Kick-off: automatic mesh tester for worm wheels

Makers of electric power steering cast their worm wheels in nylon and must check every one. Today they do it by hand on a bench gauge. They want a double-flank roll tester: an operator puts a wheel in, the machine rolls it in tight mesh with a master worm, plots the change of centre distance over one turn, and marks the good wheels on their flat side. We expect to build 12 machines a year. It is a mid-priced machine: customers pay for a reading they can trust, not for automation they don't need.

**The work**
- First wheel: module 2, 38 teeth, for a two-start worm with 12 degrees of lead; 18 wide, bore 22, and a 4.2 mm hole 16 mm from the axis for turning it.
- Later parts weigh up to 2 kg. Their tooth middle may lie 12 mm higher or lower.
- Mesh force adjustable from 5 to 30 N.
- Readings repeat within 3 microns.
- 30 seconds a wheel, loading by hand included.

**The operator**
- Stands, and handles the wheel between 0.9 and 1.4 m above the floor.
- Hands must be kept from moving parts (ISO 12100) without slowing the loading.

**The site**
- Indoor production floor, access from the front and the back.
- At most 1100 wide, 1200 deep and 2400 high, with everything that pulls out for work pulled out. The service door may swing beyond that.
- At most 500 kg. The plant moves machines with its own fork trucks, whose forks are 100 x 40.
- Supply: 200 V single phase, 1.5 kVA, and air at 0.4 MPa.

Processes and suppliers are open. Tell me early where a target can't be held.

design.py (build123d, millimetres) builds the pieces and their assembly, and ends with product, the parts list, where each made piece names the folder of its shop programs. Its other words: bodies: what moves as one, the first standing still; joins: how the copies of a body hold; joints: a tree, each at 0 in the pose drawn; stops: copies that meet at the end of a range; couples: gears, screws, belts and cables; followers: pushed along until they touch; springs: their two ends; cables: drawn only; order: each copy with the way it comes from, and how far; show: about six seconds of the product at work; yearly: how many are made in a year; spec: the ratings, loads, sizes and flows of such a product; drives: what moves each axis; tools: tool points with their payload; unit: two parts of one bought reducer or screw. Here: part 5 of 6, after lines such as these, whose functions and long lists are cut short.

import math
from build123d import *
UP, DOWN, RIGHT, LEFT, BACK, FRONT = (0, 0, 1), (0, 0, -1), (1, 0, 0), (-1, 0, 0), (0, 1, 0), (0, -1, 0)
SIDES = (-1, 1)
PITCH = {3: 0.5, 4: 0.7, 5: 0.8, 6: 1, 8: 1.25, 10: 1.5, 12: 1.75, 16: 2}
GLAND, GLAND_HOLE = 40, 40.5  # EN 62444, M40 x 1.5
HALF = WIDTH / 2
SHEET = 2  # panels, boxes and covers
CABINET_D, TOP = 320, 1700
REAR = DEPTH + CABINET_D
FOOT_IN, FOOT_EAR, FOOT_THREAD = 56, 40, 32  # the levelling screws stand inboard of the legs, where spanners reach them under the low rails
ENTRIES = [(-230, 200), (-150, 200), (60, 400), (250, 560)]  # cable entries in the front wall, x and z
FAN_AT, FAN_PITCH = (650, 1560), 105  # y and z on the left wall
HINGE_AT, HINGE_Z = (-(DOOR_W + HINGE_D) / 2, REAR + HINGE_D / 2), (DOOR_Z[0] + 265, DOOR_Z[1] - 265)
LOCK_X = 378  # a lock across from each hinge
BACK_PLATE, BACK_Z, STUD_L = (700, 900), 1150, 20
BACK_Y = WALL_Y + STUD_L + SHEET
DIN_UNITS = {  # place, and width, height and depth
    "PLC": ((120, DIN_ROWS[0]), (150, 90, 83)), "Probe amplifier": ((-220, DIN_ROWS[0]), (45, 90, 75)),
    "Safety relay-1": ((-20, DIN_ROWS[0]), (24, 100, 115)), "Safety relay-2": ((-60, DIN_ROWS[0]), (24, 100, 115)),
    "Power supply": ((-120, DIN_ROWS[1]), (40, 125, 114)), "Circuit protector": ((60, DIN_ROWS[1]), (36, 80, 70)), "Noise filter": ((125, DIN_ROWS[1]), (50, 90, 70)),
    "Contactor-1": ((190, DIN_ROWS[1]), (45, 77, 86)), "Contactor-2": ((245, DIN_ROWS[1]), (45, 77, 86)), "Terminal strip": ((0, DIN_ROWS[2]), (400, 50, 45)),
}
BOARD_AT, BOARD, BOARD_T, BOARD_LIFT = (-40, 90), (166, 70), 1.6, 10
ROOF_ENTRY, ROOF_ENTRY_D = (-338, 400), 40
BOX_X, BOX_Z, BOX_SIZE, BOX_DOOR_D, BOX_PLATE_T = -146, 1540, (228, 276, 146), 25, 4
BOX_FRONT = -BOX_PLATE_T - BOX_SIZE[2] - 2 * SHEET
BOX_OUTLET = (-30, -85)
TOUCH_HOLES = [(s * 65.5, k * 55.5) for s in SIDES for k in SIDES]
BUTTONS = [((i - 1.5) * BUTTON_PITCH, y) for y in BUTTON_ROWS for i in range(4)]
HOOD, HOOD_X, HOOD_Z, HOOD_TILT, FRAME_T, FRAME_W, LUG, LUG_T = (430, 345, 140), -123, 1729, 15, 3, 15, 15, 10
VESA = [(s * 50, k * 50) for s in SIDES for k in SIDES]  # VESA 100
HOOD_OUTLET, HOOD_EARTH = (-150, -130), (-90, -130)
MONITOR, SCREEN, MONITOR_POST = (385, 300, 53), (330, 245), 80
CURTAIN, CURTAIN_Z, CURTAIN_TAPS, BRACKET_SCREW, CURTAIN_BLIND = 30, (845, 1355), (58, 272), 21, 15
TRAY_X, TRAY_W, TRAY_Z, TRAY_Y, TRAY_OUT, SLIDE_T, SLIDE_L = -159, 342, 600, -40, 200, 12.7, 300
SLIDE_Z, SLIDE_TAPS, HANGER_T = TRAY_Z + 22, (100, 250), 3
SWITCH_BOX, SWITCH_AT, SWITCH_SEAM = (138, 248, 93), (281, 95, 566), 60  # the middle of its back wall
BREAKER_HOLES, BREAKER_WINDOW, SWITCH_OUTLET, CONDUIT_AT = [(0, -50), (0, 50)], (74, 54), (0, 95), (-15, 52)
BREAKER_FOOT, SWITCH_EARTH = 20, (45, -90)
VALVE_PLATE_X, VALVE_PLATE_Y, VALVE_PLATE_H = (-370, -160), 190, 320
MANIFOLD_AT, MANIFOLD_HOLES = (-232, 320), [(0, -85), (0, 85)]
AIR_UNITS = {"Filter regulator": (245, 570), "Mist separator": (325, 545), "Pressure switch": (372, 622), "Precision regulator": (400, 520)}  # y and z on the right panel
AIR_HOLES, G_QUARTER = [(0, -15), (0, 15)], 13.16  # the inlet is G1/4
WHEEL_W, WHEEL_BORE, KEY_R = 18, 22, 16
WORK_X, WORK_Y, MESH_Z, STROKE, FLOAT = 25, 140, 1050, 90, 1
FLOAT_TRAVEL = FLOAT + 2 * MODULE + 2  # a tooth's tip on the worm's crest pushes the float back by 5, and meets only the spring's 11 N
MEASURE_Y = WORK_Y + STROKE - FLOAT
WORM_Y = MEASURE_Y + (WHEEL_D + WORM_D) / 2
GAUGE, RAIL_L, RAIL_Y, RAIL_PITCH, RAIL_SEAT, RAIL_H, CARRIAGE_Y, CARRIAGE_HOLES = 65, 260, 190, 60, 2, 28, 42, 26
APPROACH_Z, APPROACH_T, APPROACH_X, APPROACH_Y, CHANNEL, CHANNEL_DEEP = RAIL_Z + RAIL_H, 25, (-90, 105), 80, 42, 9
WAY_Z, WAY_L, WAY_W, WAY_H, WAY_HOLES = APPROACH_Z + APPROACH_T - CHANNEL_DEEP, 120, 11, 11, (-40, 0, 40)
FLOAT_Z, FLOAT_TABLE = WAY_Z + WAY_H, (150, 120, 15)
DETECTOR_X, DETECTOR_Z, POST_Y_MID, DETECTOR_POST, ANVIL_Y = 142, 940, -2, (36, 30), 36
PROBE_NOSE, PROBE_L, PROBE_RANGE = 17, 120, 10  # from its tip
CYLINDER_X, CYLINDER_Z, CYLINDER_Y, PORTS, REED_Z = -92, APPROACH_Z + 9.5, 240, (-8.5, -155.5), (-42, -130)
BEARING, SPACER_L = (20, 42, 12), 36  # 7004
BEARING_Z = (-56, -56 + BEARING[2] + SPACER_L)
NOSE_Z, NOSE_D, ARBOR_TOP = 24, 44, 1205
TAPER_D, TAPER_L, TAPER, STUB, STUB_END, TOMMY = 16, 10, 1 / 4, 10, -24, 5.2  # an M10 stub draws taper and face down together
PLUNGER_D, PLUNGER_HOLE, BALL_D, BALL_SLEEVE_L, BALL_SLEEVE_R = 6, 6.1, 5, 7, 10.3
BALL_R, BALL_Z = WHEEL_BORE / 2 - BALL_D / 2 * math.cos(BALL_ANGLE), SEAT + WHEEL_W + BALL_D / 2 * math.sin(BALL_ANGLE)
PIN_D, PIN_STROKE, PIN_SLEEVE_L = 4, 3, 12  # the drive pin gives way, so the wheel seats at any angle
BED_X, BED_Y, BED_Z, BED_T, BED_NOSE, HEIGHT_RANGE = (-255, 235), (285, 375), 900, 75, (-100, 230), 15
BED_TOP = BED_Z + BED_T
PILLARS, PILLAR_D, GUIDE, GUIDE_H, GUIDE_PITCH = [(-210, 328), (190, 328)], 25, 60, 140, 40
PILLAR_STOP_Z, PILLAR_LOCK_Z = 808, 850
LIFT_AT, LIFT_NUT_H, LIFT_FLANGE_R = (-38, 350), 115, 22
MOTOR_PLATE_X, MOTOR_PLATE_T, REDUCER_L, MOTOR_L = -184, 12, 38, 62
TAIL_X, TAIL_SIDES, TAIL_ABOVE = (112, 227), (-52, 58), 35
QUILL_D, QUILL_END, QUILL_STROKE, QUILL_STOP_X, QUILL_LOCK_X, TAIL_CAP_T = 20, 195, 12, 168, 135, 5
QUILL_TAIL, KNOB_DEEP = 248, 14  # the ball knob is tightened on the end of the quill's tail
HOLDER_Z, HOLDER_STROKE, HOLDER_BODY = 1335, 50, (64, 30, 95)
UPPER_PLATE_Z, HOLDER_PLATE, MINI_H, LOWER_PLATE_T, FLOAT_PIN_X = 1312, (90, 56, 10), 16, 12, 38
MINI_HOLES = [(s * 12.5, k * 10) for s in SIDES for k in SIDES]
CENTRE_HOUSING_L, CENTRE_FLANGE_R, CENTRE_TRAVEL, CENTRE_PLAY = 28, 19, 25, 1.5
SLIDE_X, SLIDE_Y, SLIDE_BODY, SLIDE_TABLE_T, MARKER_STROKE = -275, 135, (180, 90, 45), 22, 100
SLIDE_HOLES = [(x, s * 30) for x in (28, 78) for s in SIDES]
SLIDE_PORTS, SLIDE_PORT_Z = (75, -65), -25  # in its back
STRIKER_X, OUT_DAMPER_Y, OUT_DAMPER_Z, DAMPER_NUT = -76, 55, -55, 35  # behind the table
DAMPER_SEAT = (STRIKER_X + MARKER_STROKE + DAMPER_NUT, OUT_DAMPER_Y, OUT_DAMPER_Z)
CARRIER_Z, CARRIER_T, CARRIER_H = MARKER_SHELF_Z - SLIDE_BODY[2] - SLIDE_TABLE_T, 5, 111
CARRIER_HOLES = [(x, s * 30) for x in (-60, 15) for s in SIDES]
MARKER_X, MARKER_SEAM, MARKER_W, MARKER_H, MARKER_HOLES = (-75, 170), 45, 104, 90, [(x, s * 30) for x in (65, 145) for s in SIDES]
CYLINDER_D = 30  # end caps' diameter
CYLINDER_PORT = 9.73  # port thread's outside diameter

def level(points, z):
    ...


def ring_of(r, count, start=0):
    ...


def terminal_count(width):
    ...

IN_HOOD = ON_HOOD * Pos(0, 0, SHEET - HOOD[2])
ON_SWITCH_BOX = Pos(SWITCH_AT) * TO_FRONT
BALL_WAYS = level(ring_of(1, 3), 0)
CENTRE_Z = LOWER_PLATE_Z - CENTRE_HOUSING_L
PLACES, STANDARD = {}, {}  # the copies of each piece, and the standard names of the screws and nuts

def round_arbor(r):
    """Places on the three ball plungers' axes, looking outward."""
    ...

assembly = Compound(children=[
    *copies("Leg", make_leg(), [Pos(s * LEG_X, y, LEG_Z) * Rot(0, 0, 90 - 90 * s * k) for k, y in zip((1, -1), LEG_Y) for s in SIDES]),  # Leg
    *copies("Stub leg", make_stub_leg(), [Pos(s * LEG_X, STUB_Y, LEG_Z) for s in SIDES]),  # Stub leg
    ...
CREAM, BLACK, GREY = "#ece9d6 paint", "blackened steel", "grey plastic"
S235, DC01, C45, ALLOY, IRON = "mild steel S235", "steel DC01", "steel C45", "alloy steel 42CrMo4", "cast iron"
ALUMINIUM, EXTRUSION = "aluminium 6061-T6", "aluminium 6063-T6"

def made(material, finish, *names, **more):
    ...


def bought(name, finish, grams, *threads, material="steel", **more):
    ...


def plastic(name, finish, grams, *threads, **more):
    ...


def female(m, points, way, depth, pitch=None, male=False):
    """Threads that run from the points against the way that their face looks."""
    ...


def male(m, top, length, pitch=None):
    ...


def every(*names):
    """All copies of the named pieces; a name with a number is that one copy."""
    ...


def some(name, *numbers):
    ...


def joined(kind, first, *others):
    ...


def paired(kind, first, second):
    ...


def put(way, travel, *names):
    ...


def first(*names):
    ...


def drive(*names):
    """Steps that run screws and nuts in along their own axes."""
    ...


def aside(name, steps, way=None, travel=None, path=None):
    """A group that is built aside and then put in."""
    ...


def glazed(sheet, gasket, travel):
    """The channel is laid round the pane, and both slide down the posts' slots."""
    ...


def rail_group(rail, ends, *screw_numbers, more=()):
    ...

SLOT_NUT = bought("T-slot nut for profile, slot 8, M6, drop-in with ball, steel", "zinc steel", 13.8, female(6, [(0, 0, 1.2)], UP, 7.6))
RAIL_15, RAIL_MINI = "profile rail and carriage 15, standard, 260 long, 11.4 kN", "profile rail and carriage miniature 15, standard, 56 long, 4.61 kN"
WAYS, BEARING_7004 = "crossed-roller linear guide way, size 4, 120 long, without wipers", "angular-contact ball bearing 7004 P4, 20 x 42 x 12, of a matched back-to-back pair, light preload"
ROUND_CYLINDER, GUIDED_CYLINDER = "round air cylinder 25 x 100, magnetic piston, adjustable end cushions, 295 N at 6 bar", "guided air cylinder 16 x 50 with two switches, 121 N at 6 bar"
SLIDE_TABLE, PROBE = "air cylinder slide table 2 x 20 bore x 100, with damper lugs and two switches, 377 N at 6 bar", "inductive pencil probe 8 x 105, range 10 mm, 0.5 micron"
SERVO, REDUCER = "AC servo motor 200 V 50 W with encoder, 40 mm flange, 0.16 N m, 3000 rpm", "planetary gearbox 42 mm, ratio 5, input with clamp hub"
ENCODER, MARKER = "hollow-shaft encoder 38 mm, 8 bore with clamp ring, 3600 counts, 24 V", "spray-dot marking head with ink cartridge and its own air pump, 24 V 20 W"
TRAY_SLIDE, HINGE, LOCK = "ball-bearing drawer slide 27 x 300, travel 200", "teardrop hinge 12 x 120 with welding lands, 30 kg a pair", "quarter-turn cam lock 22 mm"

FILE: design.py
AIR_SET, LIGHT_CURTAIN = "filter regulator G1/4 with shut-off valve, 10 bar", "safety light curtain type 4, 14 mm resolution, 480 high, 24 V 5 W"
BREAKER, TOUCH_PANEL, LCD = "moulded-case circuit breaker 2 pole 250 V 15 A", "touch panel 5.7 inch 24 V 7 W", "LCD monitor 100 V 25 W"
KEY_SWITCH, SELECTOR = "panel key switch 22 mm, one-piece, 2 positions, 24 V", "panel selector switch 22 mm, one-piece, 2 positions, 24 V"
GREEN, YELLOW = (f"lit push button 22 mm, one-piece, {colour}, 24 V" for colour in ("green", "yellow"))
STOP_BUTTON, GAUGE_CASE = "emergency stop button 22 mm, one-piece, 34 mm head, twist release, 2 NC", "wooden gauge case 146 x 200 x 108"
BALL_PLUNGER, PIN_PLUNGER = "smooth ball plunger 6 x 7, stainless, stroke 1.6, 6 to 12 N", "smooth spring plunger 6 x 12, pin 4, stroke 3, 1 to 3 N"
LARGE_WASHER = bought("large or penny washer ISO7093 M6, 18 x 1.6, zinc steel", "zinc steel", 2.8)
DAMPER = bought("hydraulic shock absorber M10 x 1, stroke 10", BLACK, 25, male(10, DAMPER_NUT, DAMPER_NUT - 6, 1))
BARREL = male(22, 0, 14, 1.5)

PIECES = {
    **made(S235, CREAM, "Leg", "Stub leg", "Foot plate", "Low rail", "Low side rail", "Plinth rail", "Plinth back rail", "Apron", "Side apron", "Table surround", "Bearer", "Cover lug",
           "Reader guard", "Eye pad", "Floor pad", "Door stiffener", "Plate stud", "Box plate", "Pedestal foot", "Pedestal column"),
    **made(DC01, CREAM, "Bay floor", "Left panel", "Right panel", "Reader shelf", "Tray hanger", "Keyboard tray", "Tray fascia", "Switch box", "Switch cover", "Switch strip", "Valve plate",
           "Cabinet wall", "Cabinet floor", "Cabinet roof", "Cabinet door", "Door lip", "Operator box", "Operator door", "Hood stand", "Monitor hood", "Head cover", "Cover end"),
    **made(DC01, "black paint", "Hood frame", "Curtain bracket", "Sill strip", "Slide cover"),
    **made(DC01, "#e1e65a paint", "Switch bracket"),
    **made("galvanised steel DX51D", "zinc steel", "Back plate"),
    **made("aluminium 5052-H32", "#2f82b4 paint", "Rating plate"),
    **made(EXTRUSION, "aluminium", "Guard post", "Long rail", "Monitor rail", "Side sill", "Side top rail", "Mid rail"),
    **made("acrylic", "clear", "Lower pane", "Upper pane", "Front pane", "Roof pane"),
    **made("acrylic", "#b5b3a0 plastic", "Marker shield", folder="lower_pane"),
    **made(ALUMINIUM, "aluminium", "Holder adapter", "Marker back", "Marker shelf", "Marker gusset", "Motor plate"),
    **made(ALUMINIUM, "black paint", "Holder upper plate", "Holder lower plate"),
    **made(IRON, "#55574c paint", "Measuring plate"),
    **made(IRON, CREAM, "Worm bed", "Tailstock"),
    **made(IRON, BLACK, "Pillar guide"),
    **made(S235, "black paint", "Pedestal head", "Marker carrier", "Cable bracket"),
    **made(S235, BLACK, "Approach plate", "Float table", "Cylinder foot", "Stop block", "Float stop", "Anchor block", "Detector post", "Anvil arm", "Head plate", "Drive dog", "Tail cap", "Sensor wedge"),
    **made(C45, BLACK, "Plate pad", "Spindle housing", "Spindle cap", "Centre housing", "Lift screw"),
    **made(C45, "steel", "Inner spacer", "Outer spacer", "Lift collar"),
    **made(ALLOY, "ground steel", "Work spindle", "Worm spindle", "Tail quill", "Pillar", "Anvil"),
    **made(ALLOY, BLACK, "Arbor", "Upper centre"),
    **made("phosphor bronze", "bronze", "Lift nut"),
    **made("brass C360", "brass", "Fume nozzle"),
    **made("spring steel", "steel", "Float spring", "Quill spring"),
    "Worm wheel": bought("worm wheel under test, module 2, 38 teeth", "#4db8d8 plastic", 88, material="PA6", prop=True),
    # The two masters are a gauge maker's: their flanks are ground after hardening, to the centres and the bore that they run on, and certified
    "Master worm": bought("master worm, module 2, 2 starts, 60 HRC, flanks ground to DIN 3974 quality 3, with certificate", "ground steel", 220),
    "Reference wheel": bought("master gear, module 2, 38 teeth, 60 HRC, flanks ground to DIN 3962 quality 3, with certificate", "ground steel", 600),
    **made("FR4", "green plastic", "Valve board"),
    **made(S235, CREAM, "Low back rail", "Fork pocket"),
    **{name: {"bought": standard} for name, standard in STANDARD.items()},
    **{name: SLOT_NUT for name in ("Sill nut", "Front sill nut", "Curtain nut", "Box plate nut", "Beam nut", "Beam bracket nut", "Front pane nut", "Roof nut")},
    "Beam bracket": bought("die-cast corner bracket 40 x 40 for profile, slot 8, with locating tabs", "aluminium", 45, material="aluminium"),
    **{name: LARGE_WASHER for name in ("Front pane washer", "Roof washer")},
    "Stand washer": bought("thick hardened washer DIN 6340 M6, 17 x 3", BLACK, 4.6),
    "Foot nut": {"bought": "ISO4035 M16"},
    "Approach stop nut": {"bought": "ISO4032 M8"},
    "Float stop nut": {"bought": "ISO4032 M5"},
    "Spring nut": {"bought": "ISO4032 M5"},
    "Knurled nut": {"bought": "DIN466 M5"},
    "Spring post": bought("threaded post for a tension spring, M5 x 35, hole type", BLACK, 5, male(5, 22, 22)),
    "Spring anchor": bought("threaded post for a tension spring, M5 x 80, hole type", BLACK, 12, male(5, 80, 72)),
    "Tie mount": plastic("self-adhesive cable tie mount 28 x 28", "white plastic", 3),
    "Wheel pin sleeve": bought(PIN_PLUNGER, "steel", 1.5),
    "Wheel pin": bought(PIN_PLUNGER, "steel", 0.8),
    "Ball sleeve": bought(BALL_PLUNGER, "steel", 0.6),
    "Hold-down ball": bought(BALL_PLUNGER, "steel", 0.5),
    "Bed dowel": {"bought": "ISO2338 6x16"},
    "Drive pin": {"bought": "ISO2338 6x28"},
    "Float pin": {"bought": "ISO2338 6x30"},
    "Centre bearing outer": {"bought": "BEARING 688"},
    "Centre bearing inner": {"bought": "BEARING 688"},
    "Earth stud": bought("earth weld stud M6 x 16 with ring lug, toothed washers and nuts", "copper", 12),
    "Pedestal grommet": bought("rubber grommet for a 14 hole", "black rubber", 1, material="rubber"),
    "Levelling foot": bought("levelling foot M16 with a 12 hexagon on top, pad 50, 800 kg", "zinc steel", 120, male(16, FOOT_THREAD, FOOT_THREAD + 4)),
    "Panel grommet": bought("rubber grommet for a 26 hole", "black rubber", 3, material="rubber"),
    "Entry grommet": bought("rubber grommet for a 60 hole", "black rubber", 8, material="rubber"),
    "Roof grommet": bought("rubber grommet for a 40 hole", "black rubber", 6, material="rubber"),
    "Door seal": bought("hollow EPDM door seal 10 x 20, self-adhesive, 4.7 m", "black rubber", 560, material="rubber"),
    "Conduit fitting": plastic("conduit fitting M40 x 1.5 with strain relief, for 28 conduit", GREY, 30, male(GLAND, 0, 14, 1.5)),
    "Hood gland": plastic("split cable gland M40 x 1.5 with an insert for three cables", GREY, 45, male(GLAND, 0, 14, 1.5)),
    "Gland nut": plastic("gland lock nut M40 x 1.5", GREY, 6, female(GLAND, [(0, 0, 6)], UP, 6, 1.5)),
    "Lower gasket": bought("rubber U-channel for a 5 mm pane in slot 8, 1.9 m", "grey rubber", 130, material="rubber"),
    "Upper gasket": bought("rubber U-channel for a 5 mm pane in slot 8, 1.4 m", "grey rubber", 100, material="rubber"),
    "Post cap": plastic("end cap for profile 40 x 40", GREY, 7),
    "Barcode reader": plastic("hand barcode reader USB 5 V 1 W", GREY, 160),
    "Filter regulator": bought(AIR_SET, "#c9cbc6 paint", 380, female(4, level(AIR_HOLES, 0), DOWN, 8), female(40, [(0, -28, 38)], FRONT, 8, 1.5),
                               female(G_QUARTER, [(-52, 0, 38)], LEFT, 9, 1.337), material="aluminium"),
    "Filter bowl": plastic(AIR_SET, "#b9bdc0 plastic", 60, male(40, 0, 8, 1.5)),
    "Shut-off knob": plastic(AIR_SET, "red plastic", 10),
    "Air inlet": bought("hose nipple G1/4", "brass", 60, male(G_QUARTER, 0, 9, 1.337), material="brass"),
    "Mist separator": bought("mist separator G1/4, 10 bar", "black paint", 200, female(4, level(AIR_HOLES, 0), DOWN, 8), material="aluminium"),
    "Pressure switch": plastic("air pressure switch 24 V, 1 to 6 bar", "black plastic", 140, female(4, level(AIR_HOLES, 0), DOWN, 8)),
    "Precision regulator": bought("precision air regulator G1/8 with gauge, 10 bar", "dark grey paint", 190, female(4, level(AIR_HOLES, 0), DOWN, 8), material="aluminium"),
    "Tray slide outer": bought(TRAY_SLIDE, "zinc steel", 130, female(4, [(x, 0, 0) for x in SLIDE_TAPS], DOWN, 5)),
    "Tray slide inner": bought(TRAY_SLIDE, "zinc steel", 100, female(4, [(x, 0, SLIDE_T) for x in SLIDE_TAPS], UP, 6.7)),
    "Keyboard": plastic("compact keyboard USB 5 V", "#e4e1cf plastic", 450),
    "Mouse": plastic("cordless mouse", "white plastic", 90),
    "Main breaker": plastic(BREAKER, "#3a2426 plastic", 550),
    "Breaker handle": plastic(BREAKER, "red plastic", 5),
    "Valve manifold": bought("valve manifold with three closed-centre 5/3 double solenoid valves and a monitored soft-start dump valve, 24 V 1 W a coil", "#b7bbb8 paint", 1100, female(5, level(MANIFOLD_HOLES, 0), DOWN, 12), material="aluminium"),
    "Computer": plastic("slim PC 100 V 120 W", "#dcdcd8 plastic", 3500),
    "Gauge case": bought(GAUGE_CASE, "#8f3f2a paint", 450, material="plywood"),
    "Gauge case lid": bought(GAUGE_CASE, "#8f3f2a paint", 230, material="plywood"),
    "Manual pouch": bought("document pouch with the manuals", "#c3bca6 plastic", 400, material="PP", prop=True),
    "Spare tube": bought("coil of spare air tube 6 x 4", "black plastic", 70, material="PA6", prop=True),
    "Hinge pin half": bought(HINGE, CREAM, 58),
    "Hinge door half": bought(HINGE, CREAM, 45),
    "Hinge ring": bought(HINGE, "brass", 0.6, material="brass"),
    "Lock body": bought(LOCK, "chrome", 40, male(22, 0, 19, 1.5), material="zinc"),
    "Lock plug": bought(LOCK, "chrome", 18, female(5, [(0, 0, -23)], DOWN, 10), material="zinc"),
    "Lock cam": bought("cam 35 for a quarter-turn lock, square 8", "zinc steel", 17),
    "Lock nut": bought("lock nut M22 x 1.5", "zinc steel", 9, female(22, [(0, 0, 5)], UP, 5, 1.5)),
    "Fan": plastic("axial fan 120 x 120 x 25, 24 V 4 W, 135 m3/h", "black plastic", 160, female(4, [(s * FAN_PITCH / 2, k * FAN_PITCH / 2, 0) for s in SIDES for k in SIDES], DOWN, 25)),
    "Transformer": bought("control transformer 200 V to 100 V, 300 VA, with thermal fuse", "dark grey paint", 5500),
    "DIN rail": bought("top-hat rail 35 x 7.5, 600 long", "zinc steel", 200),
    "PLC": plastic("PLC 24 V 10 W, 24 inputs, 16 outputs, with counter input, DIN rail clip", "dark grey plastic", 650),
    "Safety relay": plastic("two-channel safety relay 24 V 3 W, DIN rail clip", "yellow plastic", 200),
    "Probe amplifier": plastic("probe amplifier 24 V 2 W with USB, DIN rail clip", GREY, 220),
    "Circuit protector": plastic("circuit breaker 2 pole 250 V 10 A, DIN rail clip", "white plastic", 220),
    "Noise filter": bought("mains filter 250 V 10 A, DIN rail clip", "aluminium", 330, material="aluminium"),
    "Contactor": plastic("contactor 250 V 9 A, coil 24 V 3 W, DIN rail clip", "black plastic", 350),
    "Terminal strip": plastic("terminal strip 48 ways 250 V 20 A with earth terminals, DIN rail clip", GREY, 500),
    "Servo drive": plastic("servo drive 200 V 100 W, with control supply input and safe torque off", "dark grey plastic", 800),
    "Marker controller": bought("marker controller 200 V 60 W, with enable input", "light grey paint", 3200),
    "Power supply": bought("power supply 200 V to 24 V, 150 W, 6.5 A, fused, DIN rail clip", "aluminium", 600, material="aluminium"),
    "Board standoff": bought("hexagon standoff M3 x 10, male and female", "brass", 2, male(3, 0, 6), female(3, [(0, 0, BOARD_LIFT)], UP, 6), material="brass"),
    "Monitor post": bought("hexagon standoff M4 x 80, male and female", "zinc steel", 33, male(4, 0, 8), female(4, [(0, 0, MONITOR_POST)], UP, 8)),
    "Light curtain": bought(LIGHT_CURTAIN, "aluminium", 520, female(5, [(0, 0, 0)], DOWN, 10), female(5, [(0, 0, CURTAIN_Z[1] - CURTAIN_Z[0])], UP, 10),
                            female(5, [(0, CURTAIN / 2, z) for z in CURTAIN_TAPS], BACK, 9), material="aluminium"),
    "Curtain window": plastic(LIGHT_CURTAIN, "#3c3a48 plastic", 12),
    "Start switch": plastic("touch start switch 24 V", "white plastic", 150),
    "Part sensor": plastic("photoelectric part sensor with background suppression, 100 to 400 mm, 24 V 1 W", "#c4c6c2 plastic", 110),
    "Touch panel": plastic(TOUCH_PANEL, "#3b3c46 plastic", 600, female(3, level(TOUCH_HOLES, 0), DOWN, 6)),
    "Touch screen": bought(TOUCH_PANEL, "#cfc6b4 plastic", 25, material="glass"),
    "Key switch": plastic(KEY_SWITCH, "chrome", 40, BARREL),
    "Key": bought(KEY_SWITCH, "steel", 14),
    "Green button": plastic(GREEN, "chrome", 30, BARREL),
    "Green cap": plastic(GREEN, "#22b070 plastic", 3),
    "Selector": plastic(SELECTOR, "chrome", 30, BARREL),
    "Selector grip": plastic(SELECTOR, "black plastic", 5),
    "Stop button": plastic(STOP_BUTTON, "black plastic", 40, BARREL),
    "Stop head": plastic(STOP_BUTTON, "red plastic", 14),
    "Yellow button": plastic(YELLOW, "chrome", 30, BARREL),
    "Yellow cap": plastic(YELLOW, "#ccd650 plastic", 3),
    "Control nut": plastic("fixing ring M22 x 1.5", "black plastic", 3, female(22, [(0, 0, 6)], UP, 6, 1.5)),
    "Monitor": plastic(LCD, "#c4c4bc plastic", 3000, female(4, level(VESA, 0), DOWN, 10)),
    "Monitor screen": bought(LCD, "#33323a plastic", 200, material="glass"),
    "Approach rail": bought(RAIL_15, "ground steel", 380, material="bearing steel"),
    "Carriage": bought(RAIL_15, "ground steel", 180, female(4, [(s * 13, k * 13, RAIL_H) for s in SIDES for k in SIDES], UP, 5), material="bearing steel"),
    "Centre rail": bought(RAIL_MINI, "ground steel", 58, material="bearing steel"),
    "Centre carriage": bought(RAIL_MINI, "ground steel", 59, female(3, [(y, x, MINI_H) for x, y in MINI_HOLES], UP, 4), material="bearing steel"),
    "Fixed way": bought(WAYS, "ground steel", 105, material="bearing steel"),
    "Moving way": bought(WAYS, "ground steel", 95, female(4, [(x, -WAY_W / 2, WAY_H) for x in WAY_HOLES], UP, WAY_H - 0.5), material="bearing steel"),
    "Approach cylinder": bought(ROUND_CYLINDER, "aluminium", 213, male(22, 22, 22, 1.5), female(CYLINDER_PORT, [(0, CYLINDER_D / 2, z) for z in PORTS], BACK, 5, 0.907)),
    "Speed controller": plastic("speed controller elbow G1/8 for 6 mm tube", "black plastic", 6, male(CYLINDER_PORT, 0, 5, 0.907)),
    "Approach rod": bought(ROUND_CYLINDER, "chrome", 137, male(10, 50, 22, 1.25)),
    "Cylinder nut": bought("cylinder nose nut M22 x 1.5", "zinc steel", 30, female(22, [(0, 0, 8)], UP, 8, 1.5)),
    "Reed switch": plastic("reed switch 24 V with clip for a 25 cylinder", "black plastic", 10),
    "Floating joint": bought("floating rod joint M10 x 1.25", BLACK, 80, male(10, 0, 16, 1.25), female(10, [(0, 0, 32)], UP, 23, 1.25)),
    "Approach damper": DAMPER,
    "Marker out damper": DAMPER,
    "Marker damper": bought("hydraulic shock absorber M10 x 1 with stop cap", BLACK, 70, male(10, 0, 15, 1)),  # at home the slide's body holds its rod pressed in
    "Detector": bought(PROBE, "steel", 22),
    "Detector tip": bought(PROBE, "steel", 4),
    "Spindle bearing outer": bought(BEARING_7004, "ground steel", 48, material="bearing steel"),
    "Spindle bearing inner": bought(BEARING_7004, "ground steel", 20, material="bearing steel"),
    "Spindle locknut": bought("precision locknut M20 x 1", BLACK, 19, female(20, [(0, 0, 6)], UP, 6, 1)),
    "Encoder": bought(ENCODER, "black paint", 90, material="aluminium"),
    "Encoder hub": bought(ENCODER, "steel", 16),
    "Lock lever": bought("adjustable clamping lever M8 x 20, lever 78 mm, zinc, brass tip", "chrome", 135, male(8, 0, 20), material="zinc"),
    "Quill lock": plastic("star knob 40 with stud M6 x 30", "black plastic", 25, male(6, 0, 30)),
    "Quill knob": plastic("ball knob 28, M10", "black plastic", 14, female(10, [(0, 0, 0)], DOWN, KNOB_DEEP)),
    "Coupling": bought("bellows coupling 20 x 26, bores 8, clamp hubs, 3 N m", "aluminium", 18, material="aluminium"),
    "Reducer case": bought(REDUCER, "aluminium", 240, female(4, level(ring_of(23, 4, 45), 0), UP, 9), female(4, level(ring_of(23, 2, 45), -REDUCER_L), DOWN, 9), material="aluminium"),
    "Reducer output": bought(REDUCER, "steel", 55),
    "Reducer input": bought(REDUCER, "steel", 25),
    "Servo stator": bought(SERVO, "black paint", 250, material="aluminium"),
    "Servo rotor": bought(SERVO, "steel", 90),
    "Holder cylinder": bought(GUIDED_CYLINDER, "aluminium", 380, material="aluminium"),
    "Holder rods": bought(GUIDED_CYLINDER, "chrome", 230, female(5, [(s * 13, 0, -13) for s in SIDES], DOWN, 8)),
    "Check valve": bought("pilot check valve block with speed controllers, 6 mm tube", "#34343c paint", 420, material="aluminium"),
    "Marker slide": bought(SLIDE_TABLE, "aluminium", 1500, female(6, level(SLIDE_HOLES, 0), UP, 12), female(5, [(-SLIDE_BODY[0] / 2, y, -22) for y in (-30, 0)], LEFT, 12),
                           female(CYLINDER_PORT, [(x, SLIDE_BODY[1] / 2, SLIDE_PORT_Z) for x in SLIDE_PORTS], BACK, 6, 0.907), female(10, [DAMPER_SEAT], RIGHT, 16, 1), material="aluminium"),
    "Marker table": bought(SLIDE_TABLE, "aluminium", 1000, female(5, level(CARRIER_HOLES, -SLIDE_BODY[2] - SLIDE_TABLE_T), DOWN, 10),
                           female(10, [(SLIDE_BODY[0] / 2 + 16, -28, -13)], RIGHT, 16, 1), material="aluminium"),
    "Marker head": bought(MARKER, "#dcddd8 paint", 1400, female(5, level(MARKER_HOLES, 0), DOWN, 10), material="aluminium"),
    "Marker body": bought(MARKER, "#c6c8d0 paint", 1200, material="aluminium"),
}
PIECES["Monitor hood"]["inside"] = "black paint"
PIECES["Arbor"]["threads"] = male(STUB, -TAPER_L - 3, -STUB_END - TAPER_L - 3)
PIECES["Work spindle"]["threads"] = female(STUB, [(0, 0, NOSE_Z - TAPER_L - 1)], UP, 16) + male(BEARING[0], BEARING_Z[0] + 1, 9, 1)
PIECES["Lift screw"]["threads"] = male(16, -14, 71)
PIECES["Lift nut"]["threads"] = female(16, [(0, 0, LIFT_NUT_H)], UP, 30)

BODIES = {
    "frame": every("Leg-1"),
    "approach": every("Approach plate", "Carriage", "Carriage screw", "Approach rod", "Floating joint", "Fixed way", "Way screw", "Preload screw", "Float stop", "Float stop bolt", "Float stop screw",
                      "Float stop nut", "Float spring", "Spring anchor", "Spring nut-2", "Anchor block", "Anchor block screw", "Knurled nut", "Detector post", "Post screw", "Probe clamp screw", "Detector"),
    "float": every("Float table", "Moving way", "Table screw", "Spring post", "Spring nut-1", "Pedestal foot", "Pedestal column", "Pedestal head", "Pedestal screw", "Anvil arm", "Anvil", "Anvil arm screw", "Pedestal grommet",
                   "Spindle housing-1", "Spindle cap-1", "Outer spacer-1", "Encoder", "Encoder screw", *some("Housing screw", 1, 2, 3, 4), *some("Cap screw", 1, 2, 3, 4), *some("Spindle bearing outer", 1, 2)),
    "probe": every("Detector tip"),
    "spindle": every("Work spindle", "Inner spacer-1", "Spindle locknut-1", "Encoder hub", "Arbor", "Wheel pin sleeve", "Ball sleeve", "Worm wheel", *some("Spindle bearing inner", 1, 2)),
    "wheel pin": every("Wheel pin"),
    **{f"ball {i}": [f"Hold-down ball-{i}"] for i in (1, 2, 3)},
    "bed": every("Worm bed", "Pillar", "Bed dowel", "Head plate", "Head bolt", "Spindle housing-2", "Spindle cap-2", "Outer spacer-2", "Motor plate", "Motor plate screw", "Reducer case", "Reducer screw",
                 "Servo stator", "Motor screw", "Head cover", "Cover end", "Cover screw", "Tailstock", "Tailstock bolt", "Quill spring", "Tail cap", "Tail cap screw", "Quill stop",
                 *some("Housing screw", 5, 6, 7, 8), *some("Cap screw", 5, 6, 7, 8), *some("Spindle bearing outer", 3, 4)),
    "collar": every("Lift screw", "Lift collar", "Collar screw"),
    "left lever": every("Lock lever-1"),
    "right lever": every("Lock lever-2"),
    # Master worm and dog are not fast to the spindle: they lie between the centres, with 0.2 of play at the pin
    "worm": every("Worm spindle", "Inner spacer-2", "Spindle locknut-2", "Drive pin", "Drive dog", "Dog screw", "Master worm", "Coupling", "Reducer output", *some("Spindle bearing inner", 3, 4)),
    "rotor": every("Servo rotor", "Reducer input"),
    "quill": every("Tail quill", "Quill knob"),
    "quill lock": every("Quill lock"),
    "holder": every("Holder rods", "Holder upper plate", "Upper plate screw", "Float pin", "Centre rail", "Centre rail screw"),

    "centre slide": every("Centre carriage", "Holder lower plate", "Lower plate screw", "Centre housing", "Centre housing screw", "Centre bearing outer"),
    "centre": every("Upper centre", "Centre bearing inner"),
    "marker": every("Marker table", "Marker damper", "Marker carrier", "Carrier screw", "Marker head", "Marker body", "Marker screw", "Fume nozzle", "Nozzle screw"),
    "tray": every("Keyboard tray", "Tray fascia", "Tray slide inner", "Tray screw", "Keyboard", "Mouse"),
    "door": every("Cabinet door", "Door stiffener", "Door seal", "Hinge door half", "Earth stud-2", "Lock body", "Lock nut"),
    **{f"door lock {i}": [f"Lock plug-{i}", f"Lock cam-{i}", f"Cam screw-{i}"] for i in (1, 2)},
    "stop head": every("Stop head"),
    "key": every("Key"),
    "selector": every("Selector grip"),
    "shut-off": every("Shut-off knob"),
}

# The frame is MAG welded, sheet is TIG stitched, and the earth studs are stud welded.
# Set screws that have no nut, the spindles' lock nuts and the floating joint go in with medium threadlocker.
JOINS = [
    *[[f"Foot plate-{i + 1}", leg, "weld"] for i, leg in enumerate(every("Leg", "Stub leg"))],
    *[[rail, f"Leg-{leg}", "weld"] for rails in (every("Low rail", "Low back rail"), every("Apron")) for rail, legs in zip(rails, ((1, 2), (3, 4))) for leg in legs],
    *[[f"{rail}-{i}", f"Leg-{leg}", "weld"] for rail in ("Low side rail", "Side apron") for i, legs in ((1, (1, 3)), (2, (2, 4))) for leg in legs],
    *[[f"Plinth rail-{i}", leg, "weld"] for i in (1, 2) for leg in (f"Leg-{i + 2}", f"Stub leg-{i}")],
    *joined("weld", "Plinth back rail", "Stub leg"), *joined("weld", "Table surround", "Apron", "Side apron"), *joined("weld", "Bearer", "Apron"),
    *joined("weld", "Fork pocket", "Low rail", "Low back rail", "Plinth back rail"),  # 4 mm fillets all round, before the bay floor goes on
    *joined("weld", "Bay floor", "Low rail", "Low back rail", "Low side rail", "Valve plate"), *joined("weld", "Tray hanger", "Apron"), *joined("weld", "Tray fascia", "Keyboard tray"),
    *joined("weld", "Switch box", "Leg-2", "Switch strip", "Earth stud-3", *some("Cover lug", 1, 2)), *joined("weld", "Reader shelf", "Right panel", "Reader guard"),
    *joined("weld", "Cabinet wall", "Cabinet floor", "Cabinet roof", "Plate stud", "Earth stud-1"), *joined("weld", "Hinge pin half", "Cabinet wall"),
    *joined("weld", "Cabinet door", "Hinge door half", "Earth stud-2", "Door stiffener"), *joined("weld", "Eye pad", "Cabinet roof", "Cabinet wall"),
    *joined("weld", "Floor pad", "Cabinet floor", "Cabinet wall"), *joined("weld", "Door lip-1", "Cabinet floor"), *joined("weld", "Door lip-2", "Cabinet roof"), *joined("glue", "Door seal", "Cabinet door"),
    *joined("weld", "Monitor hood", "Hood stand", "Earth stud-4", *some("Cover lug", 3, 4, 5, 6)), *joined("weld", "Pedestal column", "Pedestal foot", "Pedestal head"), *joined("weld", "Head cover", "Cover end"),
    *joined("glue", "Rating plate", "Apron-1"), *joined("glue", "Touch screen", "Touch panel"), *joined("glue", "Cabinet wall", *some("Tie mount", 1, 2, 3)), *joined("glue", "Tie mount-4", "Front pane"),
    *paired("press", "Post cap", "Guard post"), *joined("press", "Back plate", "DIN rail nut", "Drive nut", "Standoff nut"), *joined("press", "Cabinet floor", "Transformer nut"),
    *joined("press", "Switch box", "Breaker nut"), *joined("press", "Operator box", "Box door nut"), *joined("press", "Hood stand", "Stand nut"),
    *joined("snap", "Entry grommet", "Cabinet wall"), *joined("snap", "Pedestal grommet", "Pedestal column"), *joined("snap", "Roof grommet", "Roof pane"),
    *[[f"Panel grommet-{i + 1}", sheet, "snap"] for i, sheet in enumerate(("Right panel-1", "Right panel-1", "Switch box-1"))],
    *joined("snap", "DIN rail-1", "PLC", "Safety relay", "Probe amplifier"), *joined("snap", "DIN rail-2", "Power supply", "Circuit protector", "Noise filter", "Contactor"), *joined("snap", "DIN rail-3", "Terminal strip"),
    *[[copy, "Bay floor-1", "rests"] for copy in every("Computer", "Gauge case", "Manual pouch", "Spare tube")],
    *joined("rests", "Reference wheel", "Gauge case"), *joined("rests", "Barcode reader", "Reader shelf"), *joined("rests", "Keyboard", "Keyboard tray"), *joined("rests", "Mouse", "Keyboard tray"),
    *joined("rests", "Worm wheel", "Arbor"),
    *joined("snap", "Reed switch", "Approach cylinder"), *joined("clamp", "Detector post", "Detector"), *joined("clamp", "Encoder hub", "Work spindle"),
    *joined("clamp", "Coupling", "Worm spindle", "Reducer output"), *joined("clamp", "Reducer input", "Servo rotor"),
    *joined("press", "Bed dowel", "Worm bed"), *joined("press", "Drive pin", "Worm spindle"),
    *joined("press", "Pillar", "Worm bed"), *joined("press", "Float pin", "Holder upper plate"),
    *joined("press", "Work spindle", *some("Spindle bearing inner", 1, 2)), *joined("press", "Worm spindle", *some("Spindle bearing inner", 3, 4)),
    *joined("press", "Centre bearing inner", "Upper centre"),
    *joined("glue", "Centre bearing outer", "Centre housing"), *joined("glue", "Anvil", "Anvil arm"), *joined("glue", "Arbor", "Wheel pin sleeve", "Ball sleeve"),  # retaining compound
]


def joint(name, kind, on, at, axis, limits=None, moves=None, **more):
    return {"name": name, "type": kind, "on": on, "moves": moves or name, "at": list(at), "axis": list(axis), **({"range": list(limits)} if limits else {}), **more}


UNLOCKED = {"left lever": 60, "right lever": 60}
COLLAR_TURN = HEIGHT_RANGE / PITCH[16] * 360
BALL_IN = BALL_SLEEVE_R - BALL_D / 2 - BALL_R  # flush with its sleeve
JOINTS = [
    joint("approach", "slide", "frame", (WORK_X, WORK_Y, APPROACH_Z), BACK, (0, STROKE), after={"float": -FLOAT}),  # the worm itself pushes the float back, at the end of the stroke
    joint("float", "slide", "approach", (WORK_X, WORK_Y, FLOAT_Z), BACK, (-FLOAT_TRAVEL, 0)),
    joint("probe", "slide", "approach", (WORK_X + DETECTOR_X, WORK_Y + ANVIL_Y, DETECTOR_Z), BACK, (1 - PROBE_RANGE, 1)),
    joint("spindle", "hinge", "float", (WORK_X, WORK_Y, MESH_Z), UP),
    joint("wheel pin", "slide", "spindle", (WORK_X - KEY_R, WORK_Y, MESH_Z - WHEEL_W / 2), DOWN, (0, PIN_STROKE)),
    # With no wheel on the arbor the balls stand 0.6 further out
    *[joint(f"ball {i + 1}", "slide", "spindle", place.position, way, (BALL_IN, 0)) for i, (place, way) in enumerate(zip(round_arbor(BALL_R), BALL_WAYS))],
    joint("height", "slide", "frame", (*LIFT_AT, BED_Z), UP, (-HEIGHT_RANGE, HEIGHT_RANGE), moves="bed"),
    joint("collar", "hinge", "bed", (*LIFT_AT, BED_TOP), UP, (-COLLAR_TURN, COLLAR_TURN), after=UNLOCKED, holds_by=["Lift screw-1", "Lift nut-1"]),
    # The ranges of the two levers and of the quill lock are what frees them; turned on, they come out
    *[joint(name, "screw", "frame", (x, y - GUIDE / 2, PILLAR_LOCK_Z), FRONT, (0, 60), pitch=PITCH[8], holds_by=[f"Lock lever-{i + 1}", f"Pillar-{i + 1}"]) for i, (name, (x, y)) in enumerate(zip(UNLOCKED, PILLARS))],
    joint("worm", "hinge", "bed", (WORK_X, WORM_Y, MESH_Z), RIGHT),  # it runs in the positive sense, which draws the wheel down on its seat
    joint("rotor", "hinge", "bed", (MOTOR_PLATE_X - MOTOR_PLATE_T - REDUCER_L, WORM_Y, MESH_Z), RIGHT),
    joint("quill", "slide", "bed", (QUILL_END, WORM_Y, MESH_Z), RIGHT, (0, QUILL_STROKE), after={"quill lock": 180}),
    joint("quill lock", "screw", "bed", (QUILL_LOCK_X, WORM_Y, MESH_Z + TAIL_ABOVE), UP, (0, 180), pitch=PITCH[6], holds_by=["Quill lock-1", "Tail quill-1"]),
    joint("holder", "slide", "frame", (WORK_X, MEASURE_Y, HOLDER_Z), DOWN, (0, HOLDER_STROKE)),  # in use the arbor stops it half-way
    joint("centre slide", "slide", "holder", (WORK_X, MEASURE_Y, UPPER_PLATE_Z - MINI_H), BACK, (-CENTRE_PLAY, CENTRE_PLAY)),
    joint("centre", "hinge", "centre slide", (WORK_X, MEASURE_Y, CENTRE_Z), UP),
    joint("marker", "slide", "frame", (SLIDE_X, SLIDE_Y, CARRIER_Z), RIGHT, (0, MARKER_STROKE)),
    joint("tray", "slide", "frame", (TRAY_X, 100, SLIDE_Z), FRONT, (TRAY_Y, TRAY_Y + TRAY_OUT)),
    joint("door", "hinge", "frame", (*HINGE_AT, HINGE_Z[0]), UP, (0, 180), lifts_off=True, holds_by="hand"),
    *[joint(f"door lock {i}", "hinge", "door", (LOCK_X, REAR, z), FRONT, (0, 90), holds_by=[f"Lock plug-{i}", f"Lock body-{i}"]) for i, z in enumerate(HINGE_Z, 1)],
    joint("stop head", "slide", "frame", (BOX_X + BUTTONS[4][0], BOX_FRONT, BOX_Z + BUTTONS[4][1]), BACK, (0, 5)),
    joint("key", "hinge", "frame", (BOX_X + BUTTONS[0][0], BOX_FRONT, BOX_Z + BUTTONS[0][1]), BACK, (0, 90), holds_by=["Key-1", "Key switch-1"]),
    joint("selector", "hinge", "frame", (BOX_X + BUTTONS[2][0], BOX_FRONT, BOX_Z + BUTTONS[2][1]), BACK, (0, 90), holds_by=["Selector grip-1", "Selector-1"]),
    joint("shut-off", "hinge", "frame", (HALF + 66, AIR_UNITS["Filter regulator"][0] - 26, AIR_UNITS["Filter regulator"][1]), RIGHT, (0, 90), holds_by=["Shut-off knob-1", "Filter regulator-1"]),
]

HOOD_FRONT = (0, -math.cos(math.radians(HOOD_TILT)), -math.sin(math.radians(HOOD_TILT)))
HOOD_BEHIND = tuple(-v for v in HOOD_FRONT)
CONTROLS = (("Key switch", "Key"), ("Green button", "Green cap"), ("Selector", "Selector grip"), ("Stop button", "Stop head"), ("Yellow button", "Yellow cap"))


def bearing_pair(name, number):
    return f"{name} outer-{number}", f"{name} inner-{number}"


ORDER = [
    # The welded base
    *first("Low rail-1"), *put(LEFT, 50, "Leg-1"), *put(RIGHT, 50, "Leg-2"), *put(BACK, 50, "Low side rail"), *put(BACK, 50, *some("Leg", 3, 4)),
    *put(BACK, 100, "Low back rail"), *put(BACK, 50, "Plinth rail"), *put(BACK, 50, "Stub leg"), *put(BACK, 100, "Plinth back rail"), *put(BACK, 760, "Fork pocket"), *put(DOWN, 20, "Foot plate"),
    *put(UP, 700, "Bay floor"), *put(UP, 120, "Apron", "Side apron"), *put(UP, 150, "Bearer"), *put(UP, 50, "Table surround"), *put(DOWN, 50, "Tray hanger"), *put(UP, 30, "Valve plate"),
    *aside("switch box", first("Switch box") + drive("Breaker nut", "Earth stud-3") + put(FRONT, 30, *some("Cover lug", 1, 2)) + put(FRONT, 30, "Switch strip"), FRONT, 150),
    *put(LEFT, 130, *some("Foot nut", 1, 3, 5)), *put(RIGHT, 130, *some("Foot nut", 2, 4, 6)), *put(DOWN, 55, "Levelling foot"), *put(FRONT, 20, "Rating plate"),
    # Switch box and valves
    *put(BACK, 20, "Panel grommet-3"), *drive("Conduit fitting-1", "Gland nut-1"), {"put": every("Main breaker", "Breaker handle"), "path": [[0, 0, -8], [0, -150, 0]]}, *drive("Breaker screw"),
    *put(FRONT, 40, "Switch cover"), *drive("Switch cover screw"), *put(FRONT, 200, "Valve manifold"), *drive("Manifold screw"),
    # Cabinet
    *aside("cabinet", first("Cabinet wall") + put(BACK, 350, "Plate stud", "Earth stud-1") + aside("cabinet floor", first("Cabinet floor") + drive("Transformer nut"), DOWN, 30)
           + put(UP, 30, "Floor pad", "Eye pad") + put(UP, 30, "Cabinet roof") + put(BACK, 30, "Door lip", "Hinge pin half")
           + put(FRONT, 20, "Entry grommet") + put(RIGHT, 60, "Fan") + drive("Fan screw") + put(UP, 60, "Transformer") + drive("Transformer screw"), UP, 100),
    *[{"put": every(name), "path": [[0, 0, 60], [0, 350, 0]]} for name in ("Floor pad bolt", "Cabinet screw")],
    *drive("Eye plug"),  # in place of the eyes that lifted the cabinet
    *aside("back plate", first("Back plate") + drive("DIN rail nut", "Drive nut", "Standoff nut") + put(BACK, 30, "DIN rail") + drive("DIN rail screw")
           + put(BACK, 30, "Servo drive", "Marker controller", "Board standoff") + drive("Drive screw") + put(BACK, 30, "Valve board") + drive("Board screw")
           + put(BACK, 30, "PLC", "Safety relay", "Probe amplifier", "Power supply", "Circuit protector", "Noise filter", "Contactor", "Terminal strip"), BACK, 400),
    *drive("Back plate screw"), *put(UP, 30, "Hinge ring"),
    *aside("door", first("Cabinet door") + put(LEFT, 20, "Hinge door half") + put(FRONT, 30, "Earth stud-2", "Door stiffener") + put(FRONT, 30, "Door seal")
           + put(BACK, 40, "Lock body-1", "Lock plug-1") + put(BACK, 40, "Lock body-2", "Lock plug-2") + put(FRONT, 30, "Lock nut") + put(FRONT, 20, "Lock cam") + drive("Cam screw"), path=[[0, 0, 25], [0, 100, 0]]),
    # Measuring unit
    *put(UP, 50, "Plate pad"),
    *aside("measuring unit", [
        *first("Measuring plate"), *put(UP, 30, "Pillar guide", "Approach rail", "Lift nut", "Cylinder foot"), *drive("Guide screw", "Rail screw", "Lift nut screw", "Cylinder foot screw"),
        *put(FRONT, 200, *some("Carriage", 2, 4)), *put(FRONT, 200, *some("Carriage", 1, 3)),
        *aside("approach plate", first("Approach plate") + put(UP, 30, "Detector post") + drive("Post screw") + put(BACK, 20, "Floating joint"), UP, 40), *drive("Carriage screw"),
        {"put": every("Cylinder nut"), "from": list(UP), "travel": 40}, *put(BACK, 200, "Approach cylinder", "Approach rod"), *put(UP, 40, *some("Speed controller", 1, 2)),
        *put(UP, 35, "Reed switch"),
        *put(UP, 60, "Stop block"), *drive("Stop block screw", "Approach stop"), *put(BACK, 20, "Approach stop nut"), *put(BACK, 45, "Approach damper"),
        *put(UP, 30, "Fixed way", "Moving way"), *drive("Way screw"), *put(LEFT, 55, "Preload screw"),
        *aside("float table", first("Float table") + put(RIGHT, 20, "Spring post") + put(RIGHT, 30, "Spring nut-1"), UP, 30), *drive("Table screw"),
        *put(UP, 40, "Float stop", "Anchor block"), *drive("Float stop bolt", "Anchor block screw", "Float stop screw", "Float stop nut"),
        *aside("anchor", first("Spring anchor") + put(BACK, 35, "Spring nut-2"), path=[[0, -30, 0], [0, 0, 40]]), *put(BACK, 20, "Knurled nut"), *put(UP, 30, "Float spring"),
        *aside("pedestal", first("Pedestal foot") + put(UP, 30, "Pedestal column") + put(UP, 30, "Pedestal head") + put(RIGHT, 30, "Anvil arm") + drive("Anvil arm screw") + put(FRONT, 20, "Anvil")
               + put(BACK, 20, "Pedestal grommet"), UP, 200),
        *drive("Pedestal screw"), *put(FRONT, 70, "Detector", "Detector tip"), *drive("Probe clamp screw"),
        *aside("work spindle", [
            *first("Work spindle"), *put(DOWN, 120, "Spindle cap-1"), *put(DOWN, 110, *bearing_pair("Spindle bearing", 2)), *put(DOWN, 100, "Inner spacer-1", "Outer spacer-1"),
            *put(DOWN, 60, *bearing_pair("Spindle bearing", 1)), *put(DOWN, 40, "Spindle locknut-1"), *put(DOWN, 110, "Spindle housing-1"), *drive(*some("Cap screw", 1, 2, 3, 4)),
            *put(DOWN, 40, "Encoder", "Encoder hub"), *drive("Encoder screw")], UP, 120),
        *drive(*some("Housing screw", 1, 2, 3, 4)),
        *aside("arbor", first("Arbor") + put(UP, 20, "Wheel pin sleeve", "Wheel pin")
               + [step for i, way in enumerate(BALL_WAYS, 1) for step in put(way, 20, f"Ball sleeve-{i}", f"Hold-down ball-{i}")], UP, 30),
    ], UP, 200),
    *drive("Plate bolt"),
    *aside("worm head", [
        *first("Worm bed"), *put(DOWN, 40, "Pillar"), *put(DOWN, 110, "Lift screw"), *put(UP, 30, "Lift collar"), *drive("Collar screw"), *put(UP, 20, "Bed dowel"),
        *aside("headstock", [
            *first("Worm spindle"), *put(RIGHT, 20, "Drive pin"), *put(LEFT, 110, *bearing_pair("Spindle bearing", 3)), *put(LEFT, 100, "Inner spacer-2", "Outer spacer-2"),
            *put(LEFT, 60, *bearing_pair("Spindle bearing", 4)), *put(LEFT, 40, "Spindle locknut-2"), *put(RIGHT, 120, "Spindle housing-2"), *put(LEFT, 40, "Spindle cap-2"),
            *drive(*some("Cap screw", 5, 6, 7, 8)), *put(RIGHT, 120, "Head plate"), *drive(*some("Housing screw", 5, 6, 7, 8)), *put(LEFT, 30, "Coupling"),
            *aside("worm drive", first("Motor plate") + put(LEFT, 40, "Reducer case", "Reducer output", "Reducer input") + drive("Reducer screw")
                   + put(LEFT, 30, "Servo stator", "Servo rotor") + drive("Motor screw"), LEFT, 40)], UP, 40),
        *drive("Head bolt", "Motor plate screw"), *aside("head cover", first("Head cover") + put(LEFT, 20, "Cover end"), LEFT, 200), *drive("Cover screw"),
        *put(UP, 40, "Tailstock"), *drive("Tailstock bolt"),
        *aside("master worm", first("Master worm") + put(LEFT, 20, "Drive dog") + drive("Dog screw"), path=[[8, 0, 0], [0, 0, 80]]),
        *put(RIGHT, 140, "Tail quill"), *drive("Quill stop"), *put(RIGHT, 60, "Quill spring"), *put(RIGHT, 30, "Tail cap"), *drive("Tail cap screw"),
        *put(RIGHT, 20, "Quill knob"), *put(UP, 35, "Quill lock"),
    ], UP, 150),
    *drive("Pillar stop-1"), *drive("Pillar stop-2"), *drive("Lock lever-1"), {"put": ["Lock lever-2"], "path": [[0, -25, 0], [110, 0, 0], [0, 0, 400]]},
    # Guard: each rail takes its end screws first, and their heads slide down the posts' slots; the rear ones are tightened from inside the cabinet
    *put(UP, 30, "Guard post"),
    *aside("front sill", rail_group("Long rail-1", "Long rail screw", 1, 2, more=put(LEFT, 270, *some("Front sill nut", 1, 3)) + put(RIGHT, 380, *some("Front sill nut", 2, 4, 5))), UP, 900), *aside("rear sill", rail_group("Long rail-2", "Long rail screw", 3, 4), UP, 900),
    *[step for i in (1, 2) for step in aside(f"side sill {i}", rail_group(f"Side sill-{i}", "Side sill screw", 2 * i - 1, 2 * i,
                                                                    more=put(FRONT, 120, f"Sill nut-{2 * i - 1}") + put(BACK, 120, f"Sill nut-{2 * i}")), UP, 900)],
    *[{"put": some("Sill bolt", *numbers), "path": [[0, 0, -130], [s * 60, 0, 0]]} for s, numbers in zip(SIDES, ((1, 2), (3, 4)))],
    *glazed("Lower pane-1", "Lower gasket-1", 900), *glazed("Marker shield-1", "Lower gasket-2", 900),
    *aside("bridge", [
        *first("Long rail-4"), *put(LEFT, 320, "Beam nut-2"), *put(LEFT, 150, "Beam nut-1"), *put(RIGHT, 450, "Beam nut-3"), *put(RIGHT, 350, *some("Beam nut", 4, 5)),
        *put(LEFT, 40, "Beam bracket nut-1"), *put(RIGHT, 40, "Beam bracket nut-2"), *drive(*some("Long rail screw", 7, 8)), *put(FRONT, 200, "Mid rail"),
        *put(BACK, 150, *some("Beam bracket nut", 3, 4)), *put(BACK, 160, "Beam bracket"), *drive("Beam bracket screw"), *drive("Mid rail screw")], UP, 400),
    *glazed("Upper pane-1", "Upper gasket-1", 330), *glazed("Upper pane-2", "Upper gasket-2", 330),
    *put(UP, 900, *some("Curtain nut", 1, 3)), *put(UP, 350, *some("Curtain nut", 2, 4)), *put(UP, 310, *some("Front pane nut", 1, 2)),
    *put(UP, 260, "Box plate nut-1"), *put(UP, 100, "Box plate nut-2", "Front pane nut-3"),
    *aside("front top rail", rail_group("Monitor rail-1", "Monitor rail screw", 1, 2, more=put(LEFT, 120, "Box plate nut-4") + put(LEFT, 60, "Box plate nut-3")
                                        + put(RIGHT, 400, "Front pane nut-4") + put(RIGHT, 210, "Front pane nut-5", "Roof nut-6")), UP, 50),
    *aside("rear top rail", rail_group("Long rail-3", "Long rail screw", 5, 6, more=put(RIGHT, 410, "Roof nut-5")), UP, 50),
    *aside("top frame", rail_group("Monitor rail-2", "Monitor rail screw", 3, 4) + put(BACK, 160, "Side top rail")
           + put(FRONT, 90, *some("Roof nut", 1, 3)) + put(BACK, 90, *some("Roof nut", 2, 4)) + drive("Side top screw"), UP, 50),
    *put(UP, 20, "Post cap"), *put(FRONT, 520, *some("Tie mount", 1, 2, 3)),
    *aside("roof", first("Roof pane") + put(UP, 20, "Roof grommet"), UP, 30), *drive("Roof washer"), *drive("Roof screw"),
    # Monitor
    *aside("hood", [
        *first("Monitor hood"), *put(HOOD_FRONT, 20, *some("Cover lug", 3, 4, 5, 6)), *aside("hood stand", first("Hood stand") + drive("Stand nut"), DOWN, 20),
        *put(HOOD_FRONT, 20, "Earth stud-4"), *put(HOOD_BEHIND, 20, "Hood gland"), *put(HOOD_FRONT, 20, "Gland nut-3"),
        *aside("monitor", first("Monitor", "Monitor screen") + drive("Monitor post"), HOOD_FRONT, 160), *drive("Monitor screw"), *put(HOOD_FRONT, 20, "Hood frame"), *drive("Frame screw")], UP, 50),
    *[{"put": every(name), "path": [[0, 0, -55], [0, -220, 0]]} for name in ("Stand washer", "Stand screw")],
    # Upper centre and marker
    *put(FRONT, 400, "Check valve"), *drive("Check valve screw"), *put(FRONT, 40, "Holder adapter"), *drive("Adapter screw"),
    *aside("holder", [
        *first("Holder cylinder", "Holder rods"), *put(DOWN, 20, "Holder upper plate"), *drive("Upper plate screw"), *put(DOWN, 20, "Float pin", "Centre rail"), *drive("Centre rail screw"),
        *put(FRONT, 60, "Centre carriage"), *put(DOWN, 20, "Holder lower plate"), *drive("Lower plate screw"), *put(DOWN, 20, "Centre housing"), *drive("Centre housing screw"),
        # A sleeve presses the inner rings onto the centre, which stands on its collar; the outer rings then slip into the housing
        *aside("upper centre", first("Upper centre") + put(UP, 20, *bearing_pair("Centre bearing", 1)) + put(UP, 20, *bearing_pair("Centre bearing", 2)), DOWN, 20)], FRONT, 50),
    *drive("Holder bolt"),
    *aside("marker", [
        *first("Marker shelf"), *put(BACK, 20, "Marker back"), *put(UP, 20, "Marker gusset"), *drive("Shelf screw"), *put(DOWN, 20, "Marker slide", "Marker table"), *drive("Slide screw"),
        *put(RIGHT, 20, "Marker damper"), *put(RIGHT, 40, "Marker out damper"), *put(BACK, 20, *some("Speed controller", 3, 4)),
        *put(DOWN, 20, "Marker carrier"), *drive("Carrier screw"), *put(BACK, 20, "Fume nozzle"), *drive("Nozzle screw"),
        {"put": every("Marker head", "Marker body"), "path": [[0, 0, CARRIER_T + 0.5], [0, -130, 0]]}, *drive("Marker screw"), *put(LEFT, 20, "Cable bracket"), *drive("Cable bracket screw")], FRONT, 300),
    *drive("Marker back screw"),
    # Curtain and operator box
    *put(FRONT, 50, "Sill strip"), *put(UP, 50, "Slide cover"), *drive(*some("Front sill screw", 1, 2)),
    {"put": some("Front sill screw", 3, 4), "path": [[0, 0, 80], [0, -200, 0]]}, {"put": ["Front sill screw-5"], "path": [[0, 0, 40], [70, 0, 0], [0, -200, 0]]},  # over the cover's front, and round the end of its roof
    *[step for i in (1, 2) for step in aside(f"curtain {i}", first(f"Light curtain-{i}", f"Curtain window-{i}") + put(DOWN, 20, f"Curtain bracket-{2 * i - 1}") + put(UP, 20, f"Curtain bracket-{2 * i}")
                                             + drive(*some("Curtain end screw", 2 * i - 1, 2 * i)), FRONT, 50)],
    *drive("Curtain screw"), *aside("switch bracket", first("Switch bracket") + put(FRONT, 20, "Sensor wedge") + drive("Wedge screw"), FRONT, 20), *drive("Switch bracket screw"),
    *put(FRONT, 20, "Start switch", "Part sensor"), *drive("Sensor screw"),
    *put(FRONT, 200, "Front pane"), *drive("Front pane washer"), *drive("Front pane screw"), *put(FRONT, 20, "Tie mount-4"),
    *aside("operator box", first("Operator box") + drive("Box door nut") + put(BACK, 20, "Box plate") + drive("Box screw", "Conduit fitting-2", "Gland nut-2"), FRONT, 50), *drive("Box plate screw"),
    *aside("operator door", [
        *first("Operator door"), *put(FRONT, 50, "Touch panel", "Touch screen"), *drive("Touch panel screw"),
        *[step for body, head in CONTROLS for pair in zip(every(body), every(head)) for step in put(FRONT, 60, *pair)], *put(BACK, 50, "Control nut")], FRONT, 70),
    *drive("Box door screw"),
    # Tray, panels, and what is set into the bay
    *aside("tray", first("Keyboard tray") + put(FRONT, 20, "Tray fascia") + put(LEFT, 20, "Tray slide outer-1", "Tray slide inner-1") + put(RIGHT, 20, "Tray slide outer-2", "Tray slide inner-2")
           + drive("Tray screw") + put(UP, 50, "Keyboard", "Mouse"), FRONT, 320),
    *drive("Hanger screw"), *put(LEFT, 20, "Left panel"),
    *aside("right panel", first("Right panel") + put(RIGHT, 20, "Reader shelf") + put(FRONT, 20, "Reader guard") + put(RIGHT, 20, *some("Panel grommet", 1, 2))
           + put(RIGHT, 20, "Filter regulator", "Shut-off knob") + put(DOWN, 20, "Filter bowl") + put(FRONT, 20, "Air inlet") + put(RIGHT, 20, "Mist separator", "Pressure switch", "Precision regulator") + drive("Air set screw"), RIGHT, 120),
    *drive("Panel screw", "Reader shelf screw"), *put(UP, 60, "Barcode reader"), *put(FRONT, 360, "Computer", "Manual pouch", "Spare tube"),
    *put(FRONT, 280, "Gauge case"), {"put": every("Reference wheel"), "path": [[0, 0, 90], [0, -250, 0]]}, *put(FRONT, 280, "Gauge case lid"),
    {"put": every("Worm wheel"), "path": [[0, 0, 170], [0, -200, 0]], "aside": {f"Hold-down ball-{i}": [-v / 2 for v in way] for i, way in enumerate(BALL_WAYS, 1)}},
]


def laid(*points, on="frame", r=30):
    """A cable's way along one body: straight from point to point, round each corner on radius r where there is room."""
    points = [Vector(p) for p in points]
    legs = [b - a for a, b in zip(points, points[1:])]
    ways = [leg.normalized() for leg in legs]
    rooms = [leg.length / (1 if i in (0, len(legs) - 1) else 2) for i, leg in enumerate(legs)]
    stations = [(points[0], ways[0])]
    for i, corner in enumerate(points[1:-1]):
        back = min(r * math.tan(math.radians(ways[i].get_angle(ways[i + 1])) / 2), rooms[i], rooms[i + 1])
        stations += [(corner - ways[i] * back, ways[i]), (corner + ways[i + 1] * back, ways[i + 1])]
    stations.append((points[-1], ways[-1]))
    kept = [station for station, after in zip(stations, stations[1:]) if (after[0] - station[0]).length > 1] + stations[-1:]
    return [[on, [round(v, 1) for v in p], [round(v, 3) for v in way]] for p, way in kept]


def coiled(x, y, top, turns, r=9.5, pitch=12):
    quarter = [(1, 0), (0, 1), (-1, 0), (0, -1)] * turns
    return [["frame", [x + r * c, y + r * s, top - i * pitch / 4], [-s, c, -0.2]] for i, (c, s) in enumerate(quarter)]


def cable(d, finish, *ways):
    """Between two ways the cable hangs free."""
    return {"d": d, "finish": finish, "through": sum(ways, [])}


def terminal(name, number, row):
    """A terminal of a unit on a top-hat rail: row 1 is the upper one."""
    (x, y), (w, h, d) = DIN_UNITS[name]
    return -(x + (number - 0.5) * w / terminal_count(w) - w / 2), BACK_Y + 0.7 * d, BACK_Z + y + row * 0.39 * h


def wire(a, b, clear, d=4, finish="black rubber"):
    """Cabinet wiring from one terminal to another, so far out from the back plate."""
    return cable(d, finish, laid(a, (a[0], BACK_Y + clear, a[2]), (b[0], BACK_Y + clear, b[2]), b, r=15))


def to_cabinet(entry, x, z, end, clear):
    """The way through an entry, off its middle by x and z, and up to a terminal."""
    x, z = ENTRIES[entry][0] + x, ENTRIES[entry][1] + z
    return (x, DUCT_Y, z), (x, BACK_Y + clear, z), (end[0], BACK_Y + clear, end[2]), end


def strip(number):
    return terminal("Terminal strip", number, -1)


def on_plate(at, x, y, z):
    return -at[0] - x, BACK_Y + z, BACK_Z + at[1] + y


def outlet(number):
    """The first corners of the tube from one of the manifold's outlets."""
    x, y, z = MANIFOLD_AT[0] + 52, VALVE_PLATE_Y - 42, MANIFOLD_AT[1] + (number - 3.5) * 22
    return (x, y, z), (x + 60, y, z), (x + 75, y + 90, z - 55)


def through_roof(x):
    """The way of a monitor cable, so far beside the middle of the roof's grommet."""
    x, y = ROOF_ENTRY[0] + x, ROOF_ENTRY[1]
    return (x + 55, 260, TOP + 90), (x, y, TOP + 70), (x, y, TOP - 40), (x + 30, 430, TOP - 100), (x + 30, 430, 1000)


def from_operator_box(x, y, z, d, end):
    """A device's lead, from its back through the conduit and on."""
    inside = laid((BOX_X + x, BOX_FRONT + z, BOX_Z + y), (BOX_X + x, -75, BOX_Z + y), (MOUTH[0], -45, MOUTH[2]), (MOUTH[0], -10, MOUTH[2]))
    return cable(d, GREY_WIRE, inside, CONDUIT, laid((-150, 570, 778), (end[0], 600, 778), (end[0], 600, end[2]), end, r=15))


RUBBER, GREY_WIRE, BLUE_WIRE, EARTH_WIRE, TUBING = "black rubber", "grey plastic", "#27408b plastic", "#7fb530 plastic", "black plastic"
MOUTH = (BOX_X + BOX_OUTLET[0], 5, BOX_Z + BOX_OUTLET[1])  # of the black conduit
DUCT_Y = 410  # cables drop into the bay between the measuring plate and the rear apron
EARTH_DROP = (-240, 415)  # the hood's earth wire passes clear of the left bearer's cut edge
SWITCH_X, SWITCH_Y = SWITCH_AT[0] + CONDUIT_AT[0], SWITCH_AT[1] - CONDUIT_AT[1]
SWITCH_STUD, HOOD_STUD = (ON_SWITCH_BOX * Pos(*SWITCH_EARTH, SHEET + 8)).position, (IN_HOOD * Pos(*HOOD_EARTH, 16)).position
PC_BACK, BOARD_FACE = 335, BOARD_LIFT + BOARD_T
CONDUIT = laid(MOUTH, (MOUTH[0], 250, MOUTH[2]), (-140, 455, 1642), (130, 465, 1644), (300, 465, 1610), (368, 465, 1470), (368, 465, 1040),
               (300, 425, 860), (215, DUCT_Y, 745), (120, DUCT_Y, 545), (-40, 380, 470), (-150, 360, 345), (-150, 360, 190), (-150, 640, 190), (-150, 640, 640), (-150, 540, 720), (-150, 540, 760), r=200)
